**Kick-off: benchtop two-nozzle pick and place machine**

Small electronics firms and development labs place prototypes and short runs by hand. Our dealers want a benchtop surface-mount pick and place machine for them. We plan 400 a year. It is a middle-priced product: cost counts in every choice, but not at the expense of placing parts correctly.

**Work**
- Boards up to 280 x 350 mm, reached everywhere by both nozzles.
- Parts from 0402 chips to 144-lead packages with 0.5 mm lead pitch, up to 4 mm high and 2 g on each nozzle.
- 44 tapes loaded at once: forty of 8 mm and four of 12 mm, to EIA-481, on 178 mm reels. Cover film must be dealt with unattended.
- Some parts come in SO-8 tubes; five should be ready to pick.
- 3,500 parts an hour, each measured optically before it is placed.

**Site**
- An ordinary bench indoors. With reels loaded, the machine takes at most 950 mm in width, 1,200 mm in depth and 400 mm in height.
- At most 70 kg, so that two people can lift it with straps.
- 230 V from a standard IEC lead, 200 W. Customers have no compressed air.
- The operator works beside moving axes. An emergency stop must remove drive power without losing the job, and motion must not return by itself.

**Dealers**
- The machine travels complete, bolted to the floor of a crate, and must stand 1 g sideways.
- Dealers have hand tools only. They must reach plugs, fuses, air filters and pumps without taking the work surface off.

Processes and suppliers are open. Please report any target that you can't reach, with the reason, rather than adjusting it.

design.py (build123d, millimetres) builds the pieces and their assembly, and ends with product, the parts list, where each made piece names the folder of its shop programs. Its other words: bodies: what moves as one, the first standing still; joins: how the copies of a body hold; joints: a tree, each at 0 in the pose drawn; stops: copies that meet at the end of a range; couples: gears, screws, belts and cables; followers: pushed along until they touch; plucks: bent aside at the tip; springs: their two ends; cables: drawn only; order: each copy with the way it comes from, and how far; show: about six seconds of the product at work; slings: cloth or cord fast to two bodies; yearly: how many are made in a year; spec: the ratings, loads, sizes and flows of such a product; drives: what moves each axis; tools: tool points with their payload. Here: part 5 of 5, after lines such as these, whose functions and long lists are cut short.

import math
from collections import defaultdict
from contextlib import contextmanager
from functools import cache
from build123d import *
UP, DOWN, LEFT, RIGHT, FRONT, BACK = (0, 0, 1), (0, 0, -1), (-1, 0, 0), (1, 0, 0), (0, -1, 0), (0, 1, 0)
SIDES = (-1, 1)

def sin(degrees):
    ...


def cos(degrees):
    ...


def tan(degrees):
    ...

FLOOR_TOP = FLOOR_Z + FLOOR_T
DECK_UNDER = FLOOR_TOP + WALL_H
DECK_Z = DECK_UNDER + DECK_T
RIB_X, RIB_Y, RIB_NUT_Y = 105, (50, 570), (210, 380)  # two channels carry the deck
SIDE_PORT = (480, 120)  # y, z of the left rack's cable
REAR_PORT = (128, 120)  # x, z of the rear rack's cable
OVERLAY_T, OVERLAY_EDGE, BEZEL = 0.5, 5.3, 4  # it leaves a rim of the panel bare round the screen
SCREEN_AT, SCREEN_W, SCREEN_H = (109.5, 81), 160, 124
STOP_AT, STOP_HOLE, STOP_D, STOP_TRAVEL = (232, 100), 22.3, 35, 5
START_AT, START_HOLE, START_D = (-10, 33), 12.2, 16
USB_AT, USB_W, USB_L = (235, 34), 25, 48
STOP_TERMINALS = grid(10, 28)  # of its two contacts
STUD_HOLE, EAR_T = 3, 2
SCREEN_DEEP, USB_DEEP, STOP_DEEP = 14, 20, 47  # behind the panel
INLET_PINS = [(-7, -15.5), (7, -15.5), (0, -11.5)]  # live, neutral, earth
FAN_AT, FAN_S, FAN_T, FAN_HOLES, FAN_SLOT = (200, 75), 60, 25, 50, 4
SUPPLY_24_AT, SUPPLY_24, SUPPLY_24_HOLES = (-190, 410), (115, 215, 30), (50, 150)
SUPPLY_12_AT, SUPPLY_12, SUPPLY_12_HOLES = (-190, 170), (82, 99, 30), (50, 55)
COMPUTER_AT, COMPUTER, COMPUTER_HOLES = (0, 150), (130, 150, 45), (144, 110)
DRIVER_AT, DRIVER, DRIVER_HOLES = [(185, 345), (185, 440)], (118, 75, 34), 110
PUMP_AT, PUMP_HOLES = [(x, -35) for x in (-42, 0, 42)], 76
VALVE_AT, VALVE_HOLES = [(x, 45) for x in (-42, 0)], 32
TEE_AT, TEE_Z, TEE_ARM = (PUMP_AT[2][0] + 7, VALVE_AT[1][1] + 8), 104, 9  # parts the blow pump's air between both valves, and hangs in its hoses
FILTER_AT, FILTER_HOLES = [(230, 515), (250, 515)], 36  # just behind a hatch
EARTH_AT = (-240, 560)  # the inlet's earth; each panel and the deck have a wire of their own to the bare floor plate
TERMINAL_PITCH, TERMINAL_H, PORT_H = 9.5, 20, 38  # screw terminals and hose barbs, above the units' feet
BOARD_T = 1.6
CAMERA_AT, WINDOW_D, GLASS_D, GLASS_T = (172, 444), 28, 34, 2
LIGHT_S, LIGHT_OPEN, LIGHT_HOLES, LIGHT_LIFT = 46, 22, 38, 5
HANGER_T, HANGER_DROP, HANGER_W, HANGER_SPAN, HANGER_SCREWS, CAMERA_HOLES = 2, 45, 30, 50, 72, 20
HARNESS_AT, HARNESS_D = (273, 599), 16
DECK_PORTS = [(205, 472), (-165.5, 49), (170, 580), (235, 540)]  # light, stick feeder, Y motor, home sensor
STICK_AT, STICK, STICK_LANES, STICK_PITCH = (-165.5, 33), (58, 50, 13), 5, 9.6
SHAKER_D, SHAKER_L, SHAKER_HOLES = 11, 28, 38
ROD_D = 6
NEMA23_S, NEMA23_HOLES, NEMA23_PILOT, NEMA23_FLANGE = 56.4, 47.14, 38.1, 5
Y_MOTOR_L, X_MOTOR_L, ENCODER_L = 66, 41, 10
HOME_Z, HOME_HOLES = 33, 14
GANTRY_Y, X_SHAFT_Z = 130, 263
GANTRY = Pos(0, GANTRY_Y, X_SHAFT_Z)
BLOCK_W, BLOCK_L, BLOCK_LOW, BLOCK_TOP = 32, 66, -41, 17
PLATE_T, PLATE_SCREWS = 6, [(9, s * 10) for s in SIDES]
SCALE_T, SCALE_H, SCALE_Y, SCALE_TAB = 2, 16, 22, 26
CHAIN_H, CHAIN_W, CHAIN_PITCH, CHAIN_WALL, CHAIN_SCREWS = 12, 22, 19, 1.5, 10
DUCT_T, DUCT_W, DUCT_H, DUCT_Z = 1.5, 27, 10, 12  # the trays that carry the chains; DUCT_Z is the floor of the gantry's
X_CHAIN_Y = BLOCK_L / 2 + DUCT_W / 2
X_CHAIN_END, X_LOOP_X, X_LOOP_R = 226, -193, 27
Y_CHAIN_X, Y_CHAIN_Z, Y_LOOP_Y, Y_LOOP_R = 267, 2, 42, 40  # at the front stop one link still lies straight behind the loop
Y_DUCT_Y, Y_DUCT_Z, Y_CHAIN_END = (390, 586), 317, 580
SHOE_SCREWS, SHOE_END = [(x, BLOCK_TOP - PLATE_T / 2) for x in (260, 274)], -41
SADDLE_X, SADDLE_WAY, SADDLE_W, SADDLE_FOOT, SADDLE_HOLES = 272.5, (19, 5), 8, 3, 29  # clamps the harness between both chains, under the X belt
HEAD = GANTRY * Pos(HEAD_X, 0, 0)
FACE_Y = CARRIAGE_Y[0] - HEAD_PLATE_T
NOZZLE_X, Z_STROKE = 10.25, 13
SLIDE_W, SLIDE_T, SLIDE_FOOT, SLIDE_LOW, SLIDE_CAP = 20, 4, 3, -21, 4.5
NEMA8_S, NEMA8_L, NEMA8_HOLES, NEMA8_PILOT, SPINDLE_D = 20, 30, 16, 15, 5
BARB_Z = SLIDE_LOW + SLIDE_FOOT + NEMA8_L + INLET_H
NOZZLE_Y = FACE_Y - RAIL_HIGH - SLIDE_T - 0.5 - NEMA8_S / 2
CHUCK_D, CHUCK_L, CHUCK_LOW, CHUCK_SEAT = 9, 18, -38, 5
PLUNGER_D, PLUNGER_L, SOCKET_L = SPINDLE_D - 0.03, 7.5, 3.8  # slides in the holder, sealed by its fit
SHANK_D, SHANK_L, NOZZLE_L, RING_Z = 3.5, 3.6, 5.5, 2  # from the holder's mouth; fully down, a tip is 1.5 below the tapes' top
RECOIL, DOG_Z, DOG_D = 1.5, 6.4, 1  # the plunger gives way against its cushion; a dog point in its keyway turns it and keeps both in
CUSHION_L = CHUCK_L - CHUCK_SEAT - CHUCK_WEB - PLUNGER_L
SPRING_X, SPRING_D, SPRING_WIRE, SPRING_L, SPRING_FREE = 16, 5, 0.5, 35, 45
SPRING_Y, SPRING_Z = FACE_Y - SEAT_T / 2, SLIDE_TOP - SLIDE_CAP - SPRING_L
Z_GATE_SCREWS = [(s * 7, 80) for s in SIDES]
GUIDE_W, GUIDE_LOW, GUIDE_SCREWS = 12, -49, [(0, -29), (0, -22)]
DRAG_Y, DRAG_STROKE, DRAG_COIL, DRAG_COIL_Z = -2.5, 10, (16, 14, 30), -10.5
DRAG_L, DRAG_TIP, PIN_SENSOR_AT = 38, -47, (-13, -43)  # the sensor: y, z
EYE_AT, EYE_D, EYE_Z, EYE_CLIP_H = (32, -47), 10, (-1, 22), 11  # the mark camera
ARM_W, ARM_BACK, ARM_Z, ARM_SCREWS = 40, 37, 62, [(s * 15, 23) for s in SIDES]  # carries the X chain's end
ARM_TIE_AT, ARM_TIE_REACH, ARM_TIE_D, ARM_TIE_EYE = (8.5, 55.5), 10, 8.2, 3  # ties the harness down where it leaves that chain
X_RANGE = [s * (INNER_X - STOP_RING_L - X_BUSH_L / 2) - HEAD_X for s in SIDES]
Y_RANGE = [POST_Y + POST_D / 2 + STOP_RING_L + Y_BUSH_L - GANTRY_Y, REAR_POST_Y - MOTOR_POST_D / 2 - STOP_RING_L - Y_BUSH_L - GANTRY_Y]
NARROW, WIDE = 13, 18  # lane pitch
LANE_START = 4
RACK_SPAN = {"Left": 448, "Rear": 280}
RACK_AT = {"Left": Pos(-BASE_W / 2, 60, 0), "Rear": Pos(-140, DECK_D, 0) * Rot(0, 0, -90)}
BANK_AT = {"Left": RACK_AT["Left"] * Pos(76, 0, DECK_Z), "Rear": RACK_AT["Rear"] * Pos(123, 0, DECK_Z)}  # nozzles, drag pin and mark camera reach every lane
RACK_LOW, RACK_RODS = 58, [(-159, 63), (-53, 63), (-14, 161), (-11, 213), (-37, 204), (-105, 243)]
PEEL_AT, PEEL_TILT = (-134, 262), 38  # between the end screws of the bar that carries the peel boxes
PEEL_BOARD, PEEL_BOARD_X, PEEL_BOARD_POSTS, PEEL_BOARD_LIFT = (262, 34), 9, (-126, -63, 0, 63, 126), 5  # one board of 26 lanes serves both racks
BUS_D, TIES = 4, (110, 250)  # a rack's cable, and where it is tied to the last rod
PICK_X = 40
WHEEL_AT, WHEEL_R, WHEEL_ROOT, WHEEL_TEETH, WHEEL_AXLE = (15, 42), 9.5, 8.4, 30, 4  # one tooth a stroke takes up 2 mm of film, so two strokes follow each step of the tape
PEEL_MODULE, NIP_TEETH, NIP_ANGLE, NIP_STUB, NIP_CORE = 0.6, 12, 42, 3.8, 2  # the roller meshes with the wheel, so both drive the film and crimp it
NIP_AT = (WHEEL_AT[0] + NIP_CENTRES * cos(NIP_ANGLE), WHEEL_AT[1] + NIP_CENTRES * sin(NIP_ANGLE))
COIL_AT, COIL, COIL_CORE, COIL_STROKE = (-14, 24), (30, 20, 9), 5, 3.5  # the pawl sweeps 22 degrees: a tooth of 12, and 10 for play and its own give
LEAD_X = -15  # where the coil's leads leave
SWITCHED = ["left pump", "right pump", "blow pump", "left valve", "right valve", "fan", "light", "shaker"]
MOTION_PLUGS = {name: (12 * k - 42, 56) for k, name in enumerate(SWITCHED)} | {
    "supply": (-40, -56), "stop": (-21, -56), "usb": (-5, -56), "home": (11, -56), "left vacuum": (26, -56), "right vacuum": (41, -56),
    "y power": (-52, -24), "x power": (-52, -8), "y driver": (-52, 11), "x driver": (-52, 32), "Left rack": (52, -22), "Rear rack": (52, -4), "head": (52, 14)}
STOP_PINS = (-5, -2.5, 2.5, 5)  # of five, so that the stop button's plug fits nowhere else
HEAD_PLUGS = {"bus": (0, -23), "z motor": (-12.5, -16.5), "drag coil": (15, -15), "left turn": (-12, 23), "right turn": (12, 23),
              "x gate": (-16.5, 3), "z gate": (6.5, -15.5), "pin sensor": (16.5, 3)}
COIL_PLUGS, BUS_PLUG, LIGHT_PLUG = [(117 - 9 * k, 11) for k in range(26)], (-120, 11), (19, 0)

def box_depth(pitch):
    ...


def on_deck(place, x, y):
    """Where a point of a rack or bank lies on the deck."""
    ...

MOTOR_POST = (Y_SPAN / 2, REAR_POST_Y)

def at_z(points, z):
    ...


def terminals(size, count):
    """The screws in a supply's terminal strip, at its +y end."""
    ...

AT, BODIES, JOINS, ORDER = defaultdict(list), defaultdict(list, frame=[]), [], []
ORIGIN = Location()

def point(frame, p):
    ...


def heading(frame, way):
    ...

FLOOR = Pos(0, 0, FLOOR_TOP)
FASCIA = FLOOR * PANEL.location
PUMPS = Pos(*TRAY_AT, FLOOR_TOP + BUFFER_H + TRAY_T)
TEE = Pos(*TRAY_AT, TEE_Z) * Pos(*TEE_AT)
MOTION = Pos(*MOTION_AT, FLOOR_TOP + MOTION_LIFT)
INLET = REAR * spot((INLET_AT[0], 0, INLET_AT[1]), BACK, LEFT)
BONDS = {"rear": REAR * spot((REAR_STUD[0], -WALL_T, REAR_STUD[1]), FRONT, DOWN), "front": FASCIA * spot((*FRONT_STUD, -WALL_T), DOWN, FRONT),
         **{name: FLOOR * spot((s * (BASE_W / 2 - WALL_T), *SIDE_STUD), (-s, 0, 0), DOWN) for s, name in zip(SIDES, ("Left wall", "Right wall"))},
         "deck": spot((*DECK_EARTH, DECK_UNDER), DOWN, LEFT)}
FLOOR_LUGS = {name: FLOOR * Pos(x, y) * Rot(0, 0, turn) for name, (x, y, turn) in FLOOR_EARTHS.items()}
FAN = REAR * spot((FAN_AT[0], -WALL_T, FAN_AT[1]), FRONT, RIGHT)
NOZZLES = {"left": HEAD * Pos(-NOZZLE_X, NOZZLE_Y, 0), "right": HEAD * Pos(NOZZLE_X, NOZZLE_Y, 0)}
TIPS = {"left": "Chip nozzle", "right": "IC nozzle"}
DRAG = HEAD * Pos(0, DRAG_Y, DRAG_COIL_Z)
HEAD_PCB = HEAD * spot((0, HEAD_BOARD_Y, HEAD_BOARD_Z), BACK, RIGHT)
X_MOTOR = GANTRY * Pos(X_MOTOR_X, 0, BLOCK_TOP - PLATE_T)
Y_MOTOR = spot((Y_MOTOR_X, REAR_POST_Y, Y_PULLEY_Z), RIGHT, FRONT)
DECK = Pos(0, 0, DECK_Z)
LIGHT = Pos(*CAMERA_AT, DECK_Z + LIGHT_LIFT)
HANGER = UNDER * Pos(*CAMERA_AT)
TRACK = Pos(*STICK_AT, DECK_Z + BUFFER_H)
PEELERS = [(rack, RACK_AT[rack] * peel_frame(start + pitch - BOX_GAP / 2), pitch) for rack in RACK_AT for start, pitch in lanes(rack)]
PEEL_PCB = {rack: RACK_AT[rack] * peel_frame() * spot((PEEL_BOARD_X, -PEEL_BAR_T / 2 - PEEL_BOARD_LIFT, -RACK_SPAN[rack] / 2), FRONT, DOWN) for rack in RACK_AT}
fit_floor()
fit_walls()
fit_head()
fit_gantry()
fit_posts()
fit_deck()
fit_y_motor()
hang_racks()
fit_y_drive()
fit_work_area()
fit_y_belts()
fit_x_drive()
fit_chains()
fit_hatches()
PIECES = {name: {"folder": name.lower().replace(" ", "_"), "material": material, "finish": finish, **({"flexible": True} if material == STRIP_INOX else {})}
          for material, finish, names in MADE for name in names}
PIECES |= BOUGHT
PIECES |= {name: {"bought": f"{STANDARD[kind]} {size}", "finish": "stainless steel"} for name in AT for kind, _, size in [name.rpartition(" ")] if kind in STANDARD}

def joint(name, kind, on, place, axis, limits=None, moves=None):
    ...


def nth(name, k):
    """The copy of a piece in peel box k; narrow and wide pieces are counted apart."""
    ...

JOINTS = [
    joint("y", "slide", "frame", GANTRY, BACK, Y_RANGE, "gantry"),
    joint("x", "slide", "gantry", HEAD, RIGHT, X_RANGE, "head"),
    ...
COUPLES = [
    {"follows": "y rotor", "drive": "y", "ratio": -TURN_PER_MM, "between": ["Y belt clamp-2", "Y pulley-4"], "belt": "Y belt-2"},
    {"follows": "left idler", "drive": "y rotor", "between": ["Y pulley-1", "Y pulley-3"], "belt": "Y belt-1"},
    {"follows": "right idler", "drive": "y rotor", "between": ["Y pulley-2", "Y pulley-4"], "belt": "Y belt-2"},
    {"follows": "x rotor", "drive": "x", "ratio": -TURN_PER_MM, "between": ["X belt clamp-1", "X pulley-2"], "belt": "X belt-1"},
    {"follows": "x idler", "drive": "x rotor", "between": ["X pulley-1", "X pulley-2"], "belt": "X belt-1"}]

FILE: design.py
FOLLOWERS = [{"joint": f"{side} slide", "between": [f"{side.title()} slide-1", f"Rocker roller-{k}"], "toward": 1} for k, side in enumerate(NOZZLES, 1)]
DRIVES = [
    {"joint": "y", "by": ["Y motor-1", "Y motor shaft-1"], "rated": 100, "peak": 200, "speed": 600},
    {"joint": "x", "by": ["X motor-1", "X motor shaft-1"], "rated": 35, "peak": 70, "speed": 600},
    {"joint": "z", "by": ["Z motor-1", "Z motor shaft-1"], "rated": 0.12, "peak": 0.18, "speed": 750},
    *[{"joint": f"{side} nozzle", "by": [f"Turn motor-{k}", f"Turn shaft-{k}"], "rated": 0.012, "peak": 0.018, "speed": 1200} for k, side in enumerate(NOZZLES, 1)],
    {"joint": "drag pin", "by": ["Drag coil-1", "Drag plunger-1"], "rated": 0.8, "peak": 8, "speed": 270}]
PLUCKS = []
for k, (_, box, pitch) in enumerate(PEELERS, 1):
    JOINTS += [joint(f"plunger {k}", "slide", "frame", box * Pos(*COIL_AT, box_depth(pitch) - COIL[2] / 2), heading(box, RIGHT), [0, COIL_STROKE]),
               joint(f"wheel {k}", "hinge", "frame", box * Pos(*WHEEL_AT, pitch / 2), heading(box, UP)),
               joint(f"nip {k}", "hinge", "frame", box * Pos(*NIP_AT, pitch / 2), heading(box, UP))]
    DRIVES.append({"joint": f"plunger {k}", "by": [f"Peel coil-{k}", f"Peel plunger-{k}"], "rated": 5, "peak": 9, "speed": 140})
    FOLLOWERS.append({"joint": f"wheel {k}", "between": [nth("Peel wheel", k), f"Pawl-{k}"], "pushed": True})
    COUPLES.append({"follows": f"nip {k}", "drive": f"wheel {k}", "ratio": -WHEEL_TEETH / NIP_TEETH, "between": [nth("Nip roller", k), nth("Peel wheel", k)]})
    PLUCKS.append([f"Pawl-{k}", nth("Peel wheel", k)])


def cable(d, finish, path):
    """path holds (body, point), where a corner is rounded to three diameters, or (body, point, direction)."""
    path = [b for a, b in zip([None] + path, path) if not a or math.dist(a[1], b[1]) > 0.1]
    through, spots = [], [Vector(entry[1]) for entry in path]
    for k, (entry, p) in enumerate(zip(path, spots)):
        before, after = p - spots[max(k - 1, 0)], spots[min(k + 1, len(path) - 1)] - p
        if len(entry) == 3 or k in (0, len(path) - 1):
            stations = [(p, Vector(entry[2]) if len(entry) == 3 else before + after)]
        else:
            cut = min(3.2 * d * tan(before.get_angle(after) / 2) + 0.5, 0.49 * before.length, 0.49 * after.length)
            stations = [(p - before.normalized() * cut, before), (p + after.normalized() * cut, after)]
        through += [[entry[0], [round(v, 2) for v in q], [round(v, 3) for v in way.normalized()]] for q, way in stations]
    return {"d": d, "finish": finish + " rubber", "through": through}


def leg(frame, points, body="frame"):
    return [(body, point(frame, p)) for p in points]


def loom(start, way, end, high):
    """Inside the base: from start up or down to one height, by the corners of way, and on to end."""
    corners = [start[-1][1][:2], *way, end[-1][1][:2]]
    return start + leg(ORIGIN, at_z(corners, high)) + end[::-1]


def ports(y, *sides):
    """Straight through the cable way of one stiffener, or of both."""
    return [(x * RIB_X + d * sides[0] * 14, y) for x in sides for d in (1, -1)] if len(sides) > 1 else [(sides[0] * (RIB_X - d * 14), y) for d in (1, -1)]


def plug(name, dx=0):
    return leg(MOTION, [(MOTION_PLUGS[name][0] + dx, MOTION_PLUGS[name][1], BOARD_T)])


def terminal(volts, k):
    at, size, count = (SUPPLY_24_AT, SUPPLY_24, 9) if volts == 24 else (SUPPLY_12_AT, SUPPLY_12, 5)
    x, y, z = terminals(size, count)[k]
    return leg(FLOOR * Pos(*at), [(x, y, z), (x, y + 20, z)])


def computer(x, side):
    """A socket on the computer's front (-1) or back (1)."""
    return leg(FLOOR * Pos(*COMPUTER_AT), [(x, side * (COMPUTER[1] / 2 + out), 20) for out in (0, 22)])


def driver(k, x):
    return leg(FLOOR * Pos(*DRIVER_AT[k]), [(x, 6 - DRIVER[1] / 2, TERMINAL_H)])


def on_tray(at, x, y, z=PORT_H):
    return leg(PUMPS * Pos(*at), [(x, y, z)])


def on_filter(k, y, z=PORT_H):
    return leg(FLOOR * Pos(*FILTER_AT[k]), [(0, y, z)])


def behind(at, deep, dx=0, dy=0):
    return leg(FASCIA, [(at[0] + dx, at[1] + dy, -deep - out) for out in (0, 25)])


def inlet(k):
    return leg(INLET, [(*INLET_PINS[k], -32 - out) for out in (0, 12)])


def y_chain_way(d, hole, u, v, lane):
    """From under the deck through the Y chain, over its shoe and under the clamp; u is the place across the chain, v away from the loop's centre, lane across the clamp."""
    x, top, r = Y_CHAIN_X + u, Y_DUCT_Z + CHAIN_H / 2 + v, Y_LOOP_R + v
    middle, foot = X_SHAFT_Z + Y_CHAIN_Z + Y_LOOP_R, (HARNESS_AT[0] + hole[0], HARNESS_AT[1] + hole[1])
    return [("frame", (*foot, DECK_UNDER - 15), UP), ("frame", (*foot, DECK_Z + 60), UP), ("frame", (x, foot[1] - 1, top - 17), UP), ("frame", (x, Y_CHAIN_END, top), FRONT),
            ("frame", (x, Y_CHAIN_END - CHAIN_PITCH, top), FRONT), ("gantry", (x, Y_LOOP_Y, middle + r), FRONT), ("gantry", (x, Y_LOOP_Y - r, middle), DOWN),
            ("gantry", (x, Y_LOOP_Y - 2, middle - r), BACK), ("gantry", (x, GANTRY_Y + SHOE_END - CHAIN_PITCH - 2, middle - r), BACK),
            ("gantry", point(GANTRY, (x + 3, -BLOCK_L / 2, BLOCK_TOP + 6 - v)), BACK),
            *[("gantry", point(GANTRY, (SADDLE_X + lane, s * SADDLE_W / 2, BLOCK_TOP + d / 2)), BACK) for s in SIDES]]


def x_chain_way(u, v, tied):
    """From the clamp through the X chain and over the head plate; tied is the place in the tie on the chain's arm."""
    y, low, r, top = X_CHAIN_Y + u, DUCT_Z + CHAIN_H / 2, X_LOOP_R + v, ARM_Z + CHAIN_H / 2 + v
    gantry = [((Y_CHAIN_X + u + 3, y - 16, BLOCK_TOP + 5.5 - v), BACK), ((Y_CHAIN_X + u - 13, y, BLOCK_TOP + 4 - v), LEFT), ((X_CHAIN_END, y, low - v), LEFT)]
    loop = [((X_LOOP_X, y, low - v), LEFT), ((X_LOOP_X - r, y, low + X_LOOP_R), UP), ((X_LOOP_X, y, low + X_LOOP_R + r), RIGHT)]
    tie = (ARM_TIE_AT[0], ARM_TIE_AT[1] - ARM_TIE_REACH + tied[0], ARM_Z + 1 + ARM_TIE_D / 2 + tied[1])
    head = [((-CHAIN_PITCH, y, top), RIGHT), (tie, RIGHT), ((19 + u / 2, y - 13, top + 3), FRONT), ((4 + u, -10, 88 + v / 2), FRONT), ((4 + u, -44, 88 + v / 2), FRONT)]
    return [(body, point(frame, p), way) for body, frame, part in (("gantry", GANTRY, gantry), ("head", GANTRY, loop), ("head", HEAD, head)) for p, way in part]


def to_head(d, finish, start, way, high, hole, u, v, lane, tied, end, over_plate=True):
    rise = y_chain_way(d, hole, u, v, lane)
    return cable(d, finish, loom(start, way, rise[:1], high) + rise[1:] + x_chain_way(u, v, tied)[:None if over_plate else -2] + end)


def pigtail(s, side):
    """A nozzle's hose makes one turn above its motor."""
    y, r, z = NOZZLE_Y + 3 * s, 10, 52
    turn = [((s * r, y - s, z + 6), DOWN), ((0, y - s, z - r), (-s, 0, 0)), ((-s * r, y, z), UP), ((0, y + s, z + r), (s, 0, 0)), ((s * r, y + s, z - 2), DOWN)]
    return ([("head", point(HEAD, (s * 4, y, 80)), (0, -0.3, -1))] + [("head", point(HEAD, p), way) for p, way in turn]
            + [(f"{side} slide", point(NOZZLES[side], (0, 0, BARB_Z)), DOWN)])


def along_rod(rack, y):
    """Beside the rack's last rod, where the ties hold the cable."""
    (x, z), out = RACK_RODS[-1], (ROD_D + BUS_D) / 2 + 0.1
    return x + out * cos(PEEL_TILT), y, z + out * sin(PEEL_TILT)


def head_plug(name):
    return leg(HEAD_PCB, [(*HEAD_PLUGS[name], BOARD_T + out) for out in (0, 12)], "head")


def behind_plate(name, x, end, start=()):
    """From the head board between its pillars and over the head plate, and down behind the Z motor."""
    return cable(3, "black", head_plug(name) + leg(HEAD, [*start, (x, -58, 86), (x, -30, 86), (x, 2.5, 80), *end], "head"))


# Supply rails
#   230 V  inlet with filter, T 4 A fuse and two-pole switch -> both supplies; earth on a screw of its own in the floor plate, and from there to each panel and the deck
#   12 V   4.2 A, computer supply -> computer (20 W); the computer feeds screen, USB sockets, start button and both cameras
#   24 V   8.8 A, motor supply -> motion board, 10 A fuse in a holder; behind a 1.5 A resettable fuse pumps, valves, fan, light, shaker, home sensor and the stop circuit
#    5 V   1 A, converter on the motion board -> its logic and the vacuum sensors
#   24 V   drives: through a relay and a MOSFET in series, each held by its own contact of the stop button. The relay closes dry, and the MOSFET ramps the rail up in 7 ms.
#          The rail holds both on by itself, so it stays off after a stop until the operator arms it on the screen. Its branches:
#          Y driver 5 A and X driver 3 A, fuses in holders and 10 A plugs; head 1.5 A and each rack 0.3 A, resettable. A suppressor takes what the motors feed back
#   3.3 V  2 A, converter on the head board -> its logic, X and Z gates and the pin sensor
# Loads
#   Y motor and encoder, 3 A   driver 2, through the deck under the motor
#   X motor and encoder, 2 A   driver 1, through the Y chain
#   Z motor 0.8 A, turn motors 0.6 A, drag coil 0.2 A, X and Z gates, pin sensor, lamps   head board, fed by the 24 V and RS-485 cable through both chains
#   44 peel coils, 1 A for 25 ms, one at a time   peeler boards, each fed by a 24 V and RS-485 cable through a grommet; the rear one has eight sockets to spare.
#          A coil that stays on trips its rack's fuse within seconds, when it has warmed by less than 10 K
#   pumps 0.2 A, valves, fan and shaker 0.1 A, light   low-side outputs of the motion board; stop button, home and vacuum sensors: its inputs
#   no brakes: X and Y are level, and springs lift the nozzles
LUG = leg(FLOOR * Pos(*EARTH_AT), [(16, 0, 2.5), (30, 0, 2.5)])
CORES = ("brown", "blue", "green")
X_MOTOR_WAY = y_chain_way(5, (4.3, 0), 6.3, 0, 6.6)
CABLES = [
    *[cable(2.4, CORES[k], loom(inlet(k), [], terminal(24, k), 60 + 3 * k)) for k in (0, 1)],
    cable(2.4, "green", inlet(2) + LUG[::-1]),
    cable(2.4, "green", loom(LUG, [], terminal(24, 2), 57)),
    *[cable(2.4, "green", leg(BONDS[name], [(16, 0, 2.5), (30, 0, 4)]) + leg(lug, [(30, 0, 6), (16, 0, 2.5)])) for name, lug in FLOOR_LUGS.items()],
    *[cable(2.4, CORES[k], loom(terminal(24, k), [], terminal(12, k), 70 + 3 * k)) for k in range(3)],
    *[cable(2.4, colour, loom(terminal(24, k), [(-150, 300 + dy), *ports(300 + dy, -1, 1), (125, 160 + dy)], plug("supply", dy), 114))
      for colour, k, dy in (("red", 7, -2), ("black", 4, 2))],
    *[cable(2.4, colour, loom(terminal(12, k), ports(230 + dy, -1)[::-1], computer(-50 + dy, 1), 78)) for colour, k, dy in (("red", 4, -2.5), ("black", 3, 2.5))],
    cable(5, "black", computer(40, -1) + behind(SCREEN_AT, SCREEN_DEEP, -50, 20)[::-1]),
    cable(4, "black", loom(computer(55, -1), [(70, 75), *ports(75, 1)], behind(USB_AT, USB_DEEP), 75)),
    cable(3, "black", computer(-10, -1)[:1] + leg(FLOOR, [(-10, 45, 20)]) + behind(START_AT, 23)[::-1]),
    cable(4, "black", loom(computer(20, 1), [(60, 224), *ports(224, 1)], plug("usb"), 78)),
    cable(3, "black", loom(computer(35, 1), [(60, 236), *ports(236, 1), (130, 380)], leg(HANGER, [(-14, 0, 12 - HANGER_DROP), (-35, 0, 12 - HANGER_DROP)]), 80)),
    *[cable(1.8, "yellow", loom(plug("stop", pin), [], behind(STOP_AT, STOP_DEEP - OVERLAY_T, x, y), 70 + y + x / 4)) for pin, (x, y) in zip(STOP_PINS, STOP_TERMINALS)],
    *[cable(5, "grey", loom(plug(name), [(118 - 6 * k, 270)], driver(k, -30), 88 + 6 * k)) for k, name in enumerate(("x driver", "y driver"))],
    *[cable(5, "red", loom(plug(name), [(148 + 7 * k, 275)], driver(k, -12), 100 + 6 * k)) for k, name in enumerate(("x power", "y power"))],
    cable(5, "black", loom(driver(1, 25), [(215, 520)], leg(Y_MOTOR, [(0, NEMA23_S / 2 + 2, -Y_MOTOR_L)]), 110)),
    cable(5, "black", loom(driver(0, 25), [(250, 380), (250, 560)], X_MOTOR_WAY[:1], 140) + X_MOTOR_WAY[1:]
          + leg(X_MOTOR, [(-30, 16, PLATE_T + 2.5), (-12, 62, PLATE_T + 5.5), (0, 62, -X_MOTOR_L), (0, NEMA23_S / 2 + 2, -X_MOTOR_L)], "gantry")),

    *[cable(2.5, "red", loom(plug(name), [(135, 288 + 3 * k), *ports(288 + 3 * k, 1)[::-1]], on_tray(at, 0, -30, 29.5), 123)) for k, (name, at) in enumerate(zip(SWITCHED, PUMP_AT))],
    *[cable(2.5, "red", loom(plug(name), [(135, 297 + 3 * k), *ports(297 + 3 * k, 1)[::-1]], on_tray(at, 5, -10, PORT_H - 6), 123))
      for k, (name, at) in enumerate(zip(SWITCHED[3:], VALVE_AT))],
    *[cable(2.5, "grey", loom(plug(f"{side} vacuum"), [(255 + 4 * k, 290), (255 + 4 * k, 480)], on_filter(k, 0, PORT_H - 6), 80)) for k, side in enumerate(NOZZLES)],
    cable(3, "black", loom(plug("fan"), [(240, 520)], leg(FAN, [(FAN_S / 2, 0, 3), (FAN_S / 2 + 12, 0, 3), (FAN_S / 2 + 12, 0, 30)]), 98)),
    cable(3, "white", loom(plug("light"), [], leg(LIGHT, [(*LIGHT_PLUG, BOARD_T), (*LIGHT_PLUG, 16)]) + leg(DECK, [(*DECK_PORTS[0], LIGHT_LIFT + 16)]), 118)),
    *[cable(1.5, colour, loom(plug("shaker", 1.25 * s), [(135, 230 - s), *ports(230 - s, 1, -1)],
                              leg(TRACK, [(s, y, -EAR_T - SHAKER_D / 2) for y in (SHAKER_D / 2, DECK_PORTS[1][1] - STICK_AT[1])]), 123)) for s, colour in zip(SIDES, ("red", "black"))],
    cable(2.5, "grey", loom(plug("home"), [(232, 300)], leg(DECK, [(MOTOR_POST[0] - 3.75, DECK_PORTS[3][1], HOME_Z), (*DECK_PORTS[3], HOME_Z)]), 104)),
    to_head(4, "grey", plug("head"), [(246, 380), (246, 560)], 134, (-0.5, 3.5), 1.5, 0, 2, (2, 0.3), head_plug("bus")[::-1]),
    to_head(3, "black", computer(50, 1), [(70, 290), (70, 524), *ports(524, 1)], 129, (-0.5, -3.5), -2.3, 0, -1.6, (0, -2.5),
            leg(HEAD, [(20.5, 12, 70), (20.5, -14, 66), (20.5, -16, 37), (EYE_AT[0], -26, 35), (*EYE_AT, 35), (*EYE_AT, EYE_Z[1])], "head"), over_plate=False),
    cable(2.5, "black", head_plug("z gate") + leg(HEAD, [(1, -58, Z_GATE_SCREWS[0][1]), (1, FACE_Y - 11, Z_GATE_SCREWS[0][1])], "head")),
    behind_plate("z motor", -4, [(-8, 2.5, 60), (-8, 0, 55)]),
    behind_plate("drag coil", -7, [(-14, 2, 40), (-15, -3, 20), (-15, -3, DRAG_COIL_Z + 8), (-DRAG_COIL[0] / 2, -3, DRAG_COIL_Z + 8)]),
    behind_plate("pin sensor", 10, [(14, 2, 40), (14.5, 0, -14), (15, -2, PIN_SENSOR_AT[1] + 12), (GUIDE_W / 2 + 3, -2, PIN_SENSOR_AT[1] + 12)], [(10, -58, 66)]),
    behind_plate("x gate", -10, [(-15, 0, 40), (-14, 2, -21), (-12, SCALE_Y - 4, -21), (-3, SCALE_Y - 4, -21)], [(-10, -58, 66)]),
    *[cable(3, "black", head_plug(f"{side} turn") + leg(axis, [(7 * s, 2, 46), (10 * s, -7, 36), (7 * s, -7, 24), (7 * s, -7, SLIDE_LOW + SLIDE_FOOT + NEMA8_L)], f"{side} slide"))
      for s, (side, axis) in zip(SIDES, NOZZLES.items())]]
CABLES.append(cable(3, "blue", loom(on_tray(PUMP_AT[2], 7, 20), [], leg(TEE, [(0, -TEE_ARM, 0)]), TEE_Z)))
TEE_OUTLETS = [[(0, TEE_ARM, 0), (0, TEE_ARM + 22, 0), (-45, TEE_ARM + 22, 0)], [(-TEE_ARM, 0, 0)]]
for k, side in enumerate(NOZZLES):  # air: a vacuum pump or the blow pump's tee, valve, filter, nozzle
    CABLES += [cable(3, "blue", loom(on_tray(PUMP_AT[k], -7, 20), [], on_tray(VALVE_AT[k], 0, -8), 100)),
               cable(3, "blue", loom(leg(TEE, TEE_OUTLETS[k]), [], on_tray(VALVE_AT[k], 0, 8), TEE_Z)),
               cable(3, "blue", loom(on_tray(VALVE_AT[k], 0, 0), [(VALVE_AT[k][0], 536 - 4 * k), *ports(536 - 4 * k, 1), (190, 500 - 4 * k)], on_filter(k, -7), 121)),
               to_head(3, "black", on_filter(k, 7), [(255, 560 + 4 * k)], 121, (-4.5, 3.4 * k - 1.7), -6.5, 3.1 * k - 1.1,
                       -4.7 - 3.1 * k, (1.6 * k - 2.3, 2.7 * k - 0.4), pigtail(SIDES[k], side))]
for rack, way in (("Left", [(-250, 530), *ports(530, -1, 1), (237, 480)]), ("Rear", [(237, 480)])):
    port = (SIDE_PORT[0] - RACK_AT[rack].position.Y if rack == "Left" else REAR_PORT[0] - RACK_AT[rack].position.X, FLOOR_TOP + SIDE_PORT[1])
    rod_way = [along_rod(rack, y) for y in (RACK_SPAN[rack] / 2 + BUS_PLUG[0] + 3, port[0] + 2)]
    out = leg(PEEL_PCB[rack], [(*BUS_PLUG, BOARD_T), (*BUS_PLUG, 12)]) + leg(RACK_AT[rack], [*rod_way, (-90, port[0] + 2, 215), (-45, *port), (25, *port)])
    CABLES.append(cable(BUS_D, "grey", out + loom(out[-1:], way, plug(f"{rack} rack"), 132)[2:]))
    for (_, box, pitch), (x, y) in zip([p for p in PEELERS if p[0] == rack][::-1], COIL_PLUGS):  # the leads pass behind the board, out of the reels' way
        lead, edge = [(LEAD_X, COIL_AT[1] - COIL[1] / 2), (LEAD_X, 2)], PEEL_BOARD[1] / 2 + 2.5
        for s, colour in zip(SIDES, ("red", "black")):
            gap = [(x - 4.5, LEAD_X - PEEL_BOARD_X, -8), (x - 4.5, LEAD_X - PEEL_BOARD_X, 0.7 * s - 3), (x - 4.5, edge, 0.7 * s - 3), (x + s, edge, 11), (x + s, y, 11), (x + s, y, BOARD_T)]
            CABLES.append(cable(1.2, colour, leg(box, at_z(lead, box_depth(pitch) - COIL[2] / 2 + s)) + leg(PEEL_PCB[rack], gap)))


def over(target, tool):
    """The axes' values that bring a tool on the head over a point of the deck."""
    here = tool.position
    return {"x": round(target[0] - here.X, 2), "y": round(target[1] - here.Y, 2)}


SHOW_LANE = 12
PICK = on_deck(BANK_AT["Left"], PICK_X, LANE_START + NARROW * (SHOW_LANE - 0.5))
SPROCKET = (PICK[0] + 4, PICK[1] + 2.25)  # EIA-481, 8 mm tape: holes at 4 mm pitch, 2.25 off the tape's middle
TOUCH = 49  # the rocker's angle at which a nozzle meets a part in its tape
SHOW = [
    {"move": over(SPROCKET, DRAG), "seconds": 0.7},
    {"move": {"drag pin": -DRAG_STROKE}, "seconds": 0.2},
    *[{"move": {**over((SPROCKET[0] + step, SPROCKET[1]), DRAG), f"plunger {SHOW_LANE}": stroke}, "seconds": 0.12} for step, stroke in ((2, COIL_STROKE), (2, 0), (4, COIL_STROKE))],
    {"move": {"drag pin": 0, f"plunger {SHOW_LANE}": 0}, "seconds": 0.2},
    {"move": over(PICK, NOZZLES["left"]), "seconds": 0.4},
    {"move": {"z": -TOUCH}, "seconds": 0.25},
    {"move": {"z": 0}, "seconds": 0.25},
    {"move": over((PICK[0], PICK[1] + NARROW), NOZZLES["right"]), "seconds": 0.3},
    {"move": {"z": TOUCH}, "seconds": 0.25},
    {"move": {"z": 0}, "seconds": 0.25},
    {"move": over(CAMERA_AT, NOZZLES["right"]), "seconds": 0.9},
    {"move": {"left nozzle": 180, "right nozzle": -90}, "seconds": 0.5},
    {"move": over((20, 170), NOZZLES["left"]), "seconds": 0.7},
    {"move": {"z": -TOUCH}, "seconds": 0.25},
    {"move": {"z": TOUCH}, "seconds": 0.45},
    {"move": {"z": 0}, "seconds": 0.25}]

product = {
    "name": "Benchtop two-nozzle SMD pick and place machine",
    "yearly": 400,
    "pieces": PIECES,
    "bodies": dict(BODIES),
    "joins": JOINS,
    "joints": JOINTS,
    "stops": [{"joint": "y", "at": Y_RANGE[0], "between": ["Y bush-3", "Y stop ring-2"]},
              {"joint": "y", "at": Y_RANGE[1], "between": ["Y bush-4", "Y stop ring-3"]},
              *[{"joint": "x", "at": at, "between": ["X bush-1", f"X stop ring-{k}"]} for k, at in enumerate(X_RANGE, 1)],
              *[{"joint": f"{side} slide", "at": 0, "between": [f"Z runner-{k}", "Spring seat-1"]} for k, side in enumerate(NOZZLES, 1)],
              *[{"joint": f"{side} slide", "at": -Z_STROKE, "between": [f"{side.title()} slide-1", "Spring seat-1"]} for side in NOZZLES],
              *[{"joint": f"{side} tip", "at": 0, "between": [f"Nozzle plunger-{k}", f"Dog screw-{k}"]} for k, side in enumerate(NOZZLES, 1)],
              *[{"joint": f"{side} tip", "at": RECOIL, "between": [f"{TIPS[side]}-1", f"Nozzle holder-{k}"]} for k, side in enumerate(NOZZLES, 1)]],
    "couples": COUPLES,
    "followers": FOLLOWERS,
    "plucks": PLUCKS,
    "springs": [{"copy": f"Return spring-{k}", "from": ["head", point(HEAD, (s * SPRING_X, SPRING_Y, SPRING_Z))],
                 "to": [f"{side} slide", point(HEAD, (s * SPRING_X, SPRING_Y, SPRING_Z + SPRING_L))]} for k, (s, side) in enumerate(zip(SIDES, NOZZLES), 1)]
    + [{"copy": f"Cushion spring-{k}", "from": [f"{side} nozzle", point(axis, (0, 0, CHUCK_LOW + PLUNGER_L + CUSHION_L))],
        "to": [f"{side} tip", point(axis, (0, 0, CHUCK_LOW + PLUNGER_L))]} for k, (side, axis) in enumerate(NOZZLES.items(), 1)],
    "slings": [["Y chain-1", "frame", "gantry"], ["X chain-1", "gantry", "head"]],
    "drives": DRIVES,
    # either head lifts its rated part with the IC nozzle pushed in
    "tools": [{"on": f"{TIPS[side]}-1", "at": point(axis, (0, 0, CHUCK_LOW - NOZZLE_L)), "payload_kg": 0.002} for side, axis in NOZZLES.items()],
    "cables": CABLES,
    "order": ORDER,
    "show": SHOW,
    "spec": {"size": [820, None, None], "grams": 60000, "volts": 230, "watts": 200,
             "flows": [{"of": "air", "bar": 0.7, "in": point(axis, (0, 0, CHUCK_LOW - NOZZLE_L + 0.5)), "out": point(axis, (0, 0, BARB_Z - 1)), "bore": 0.35}
                       for axis in NOZZLES.values()]}}
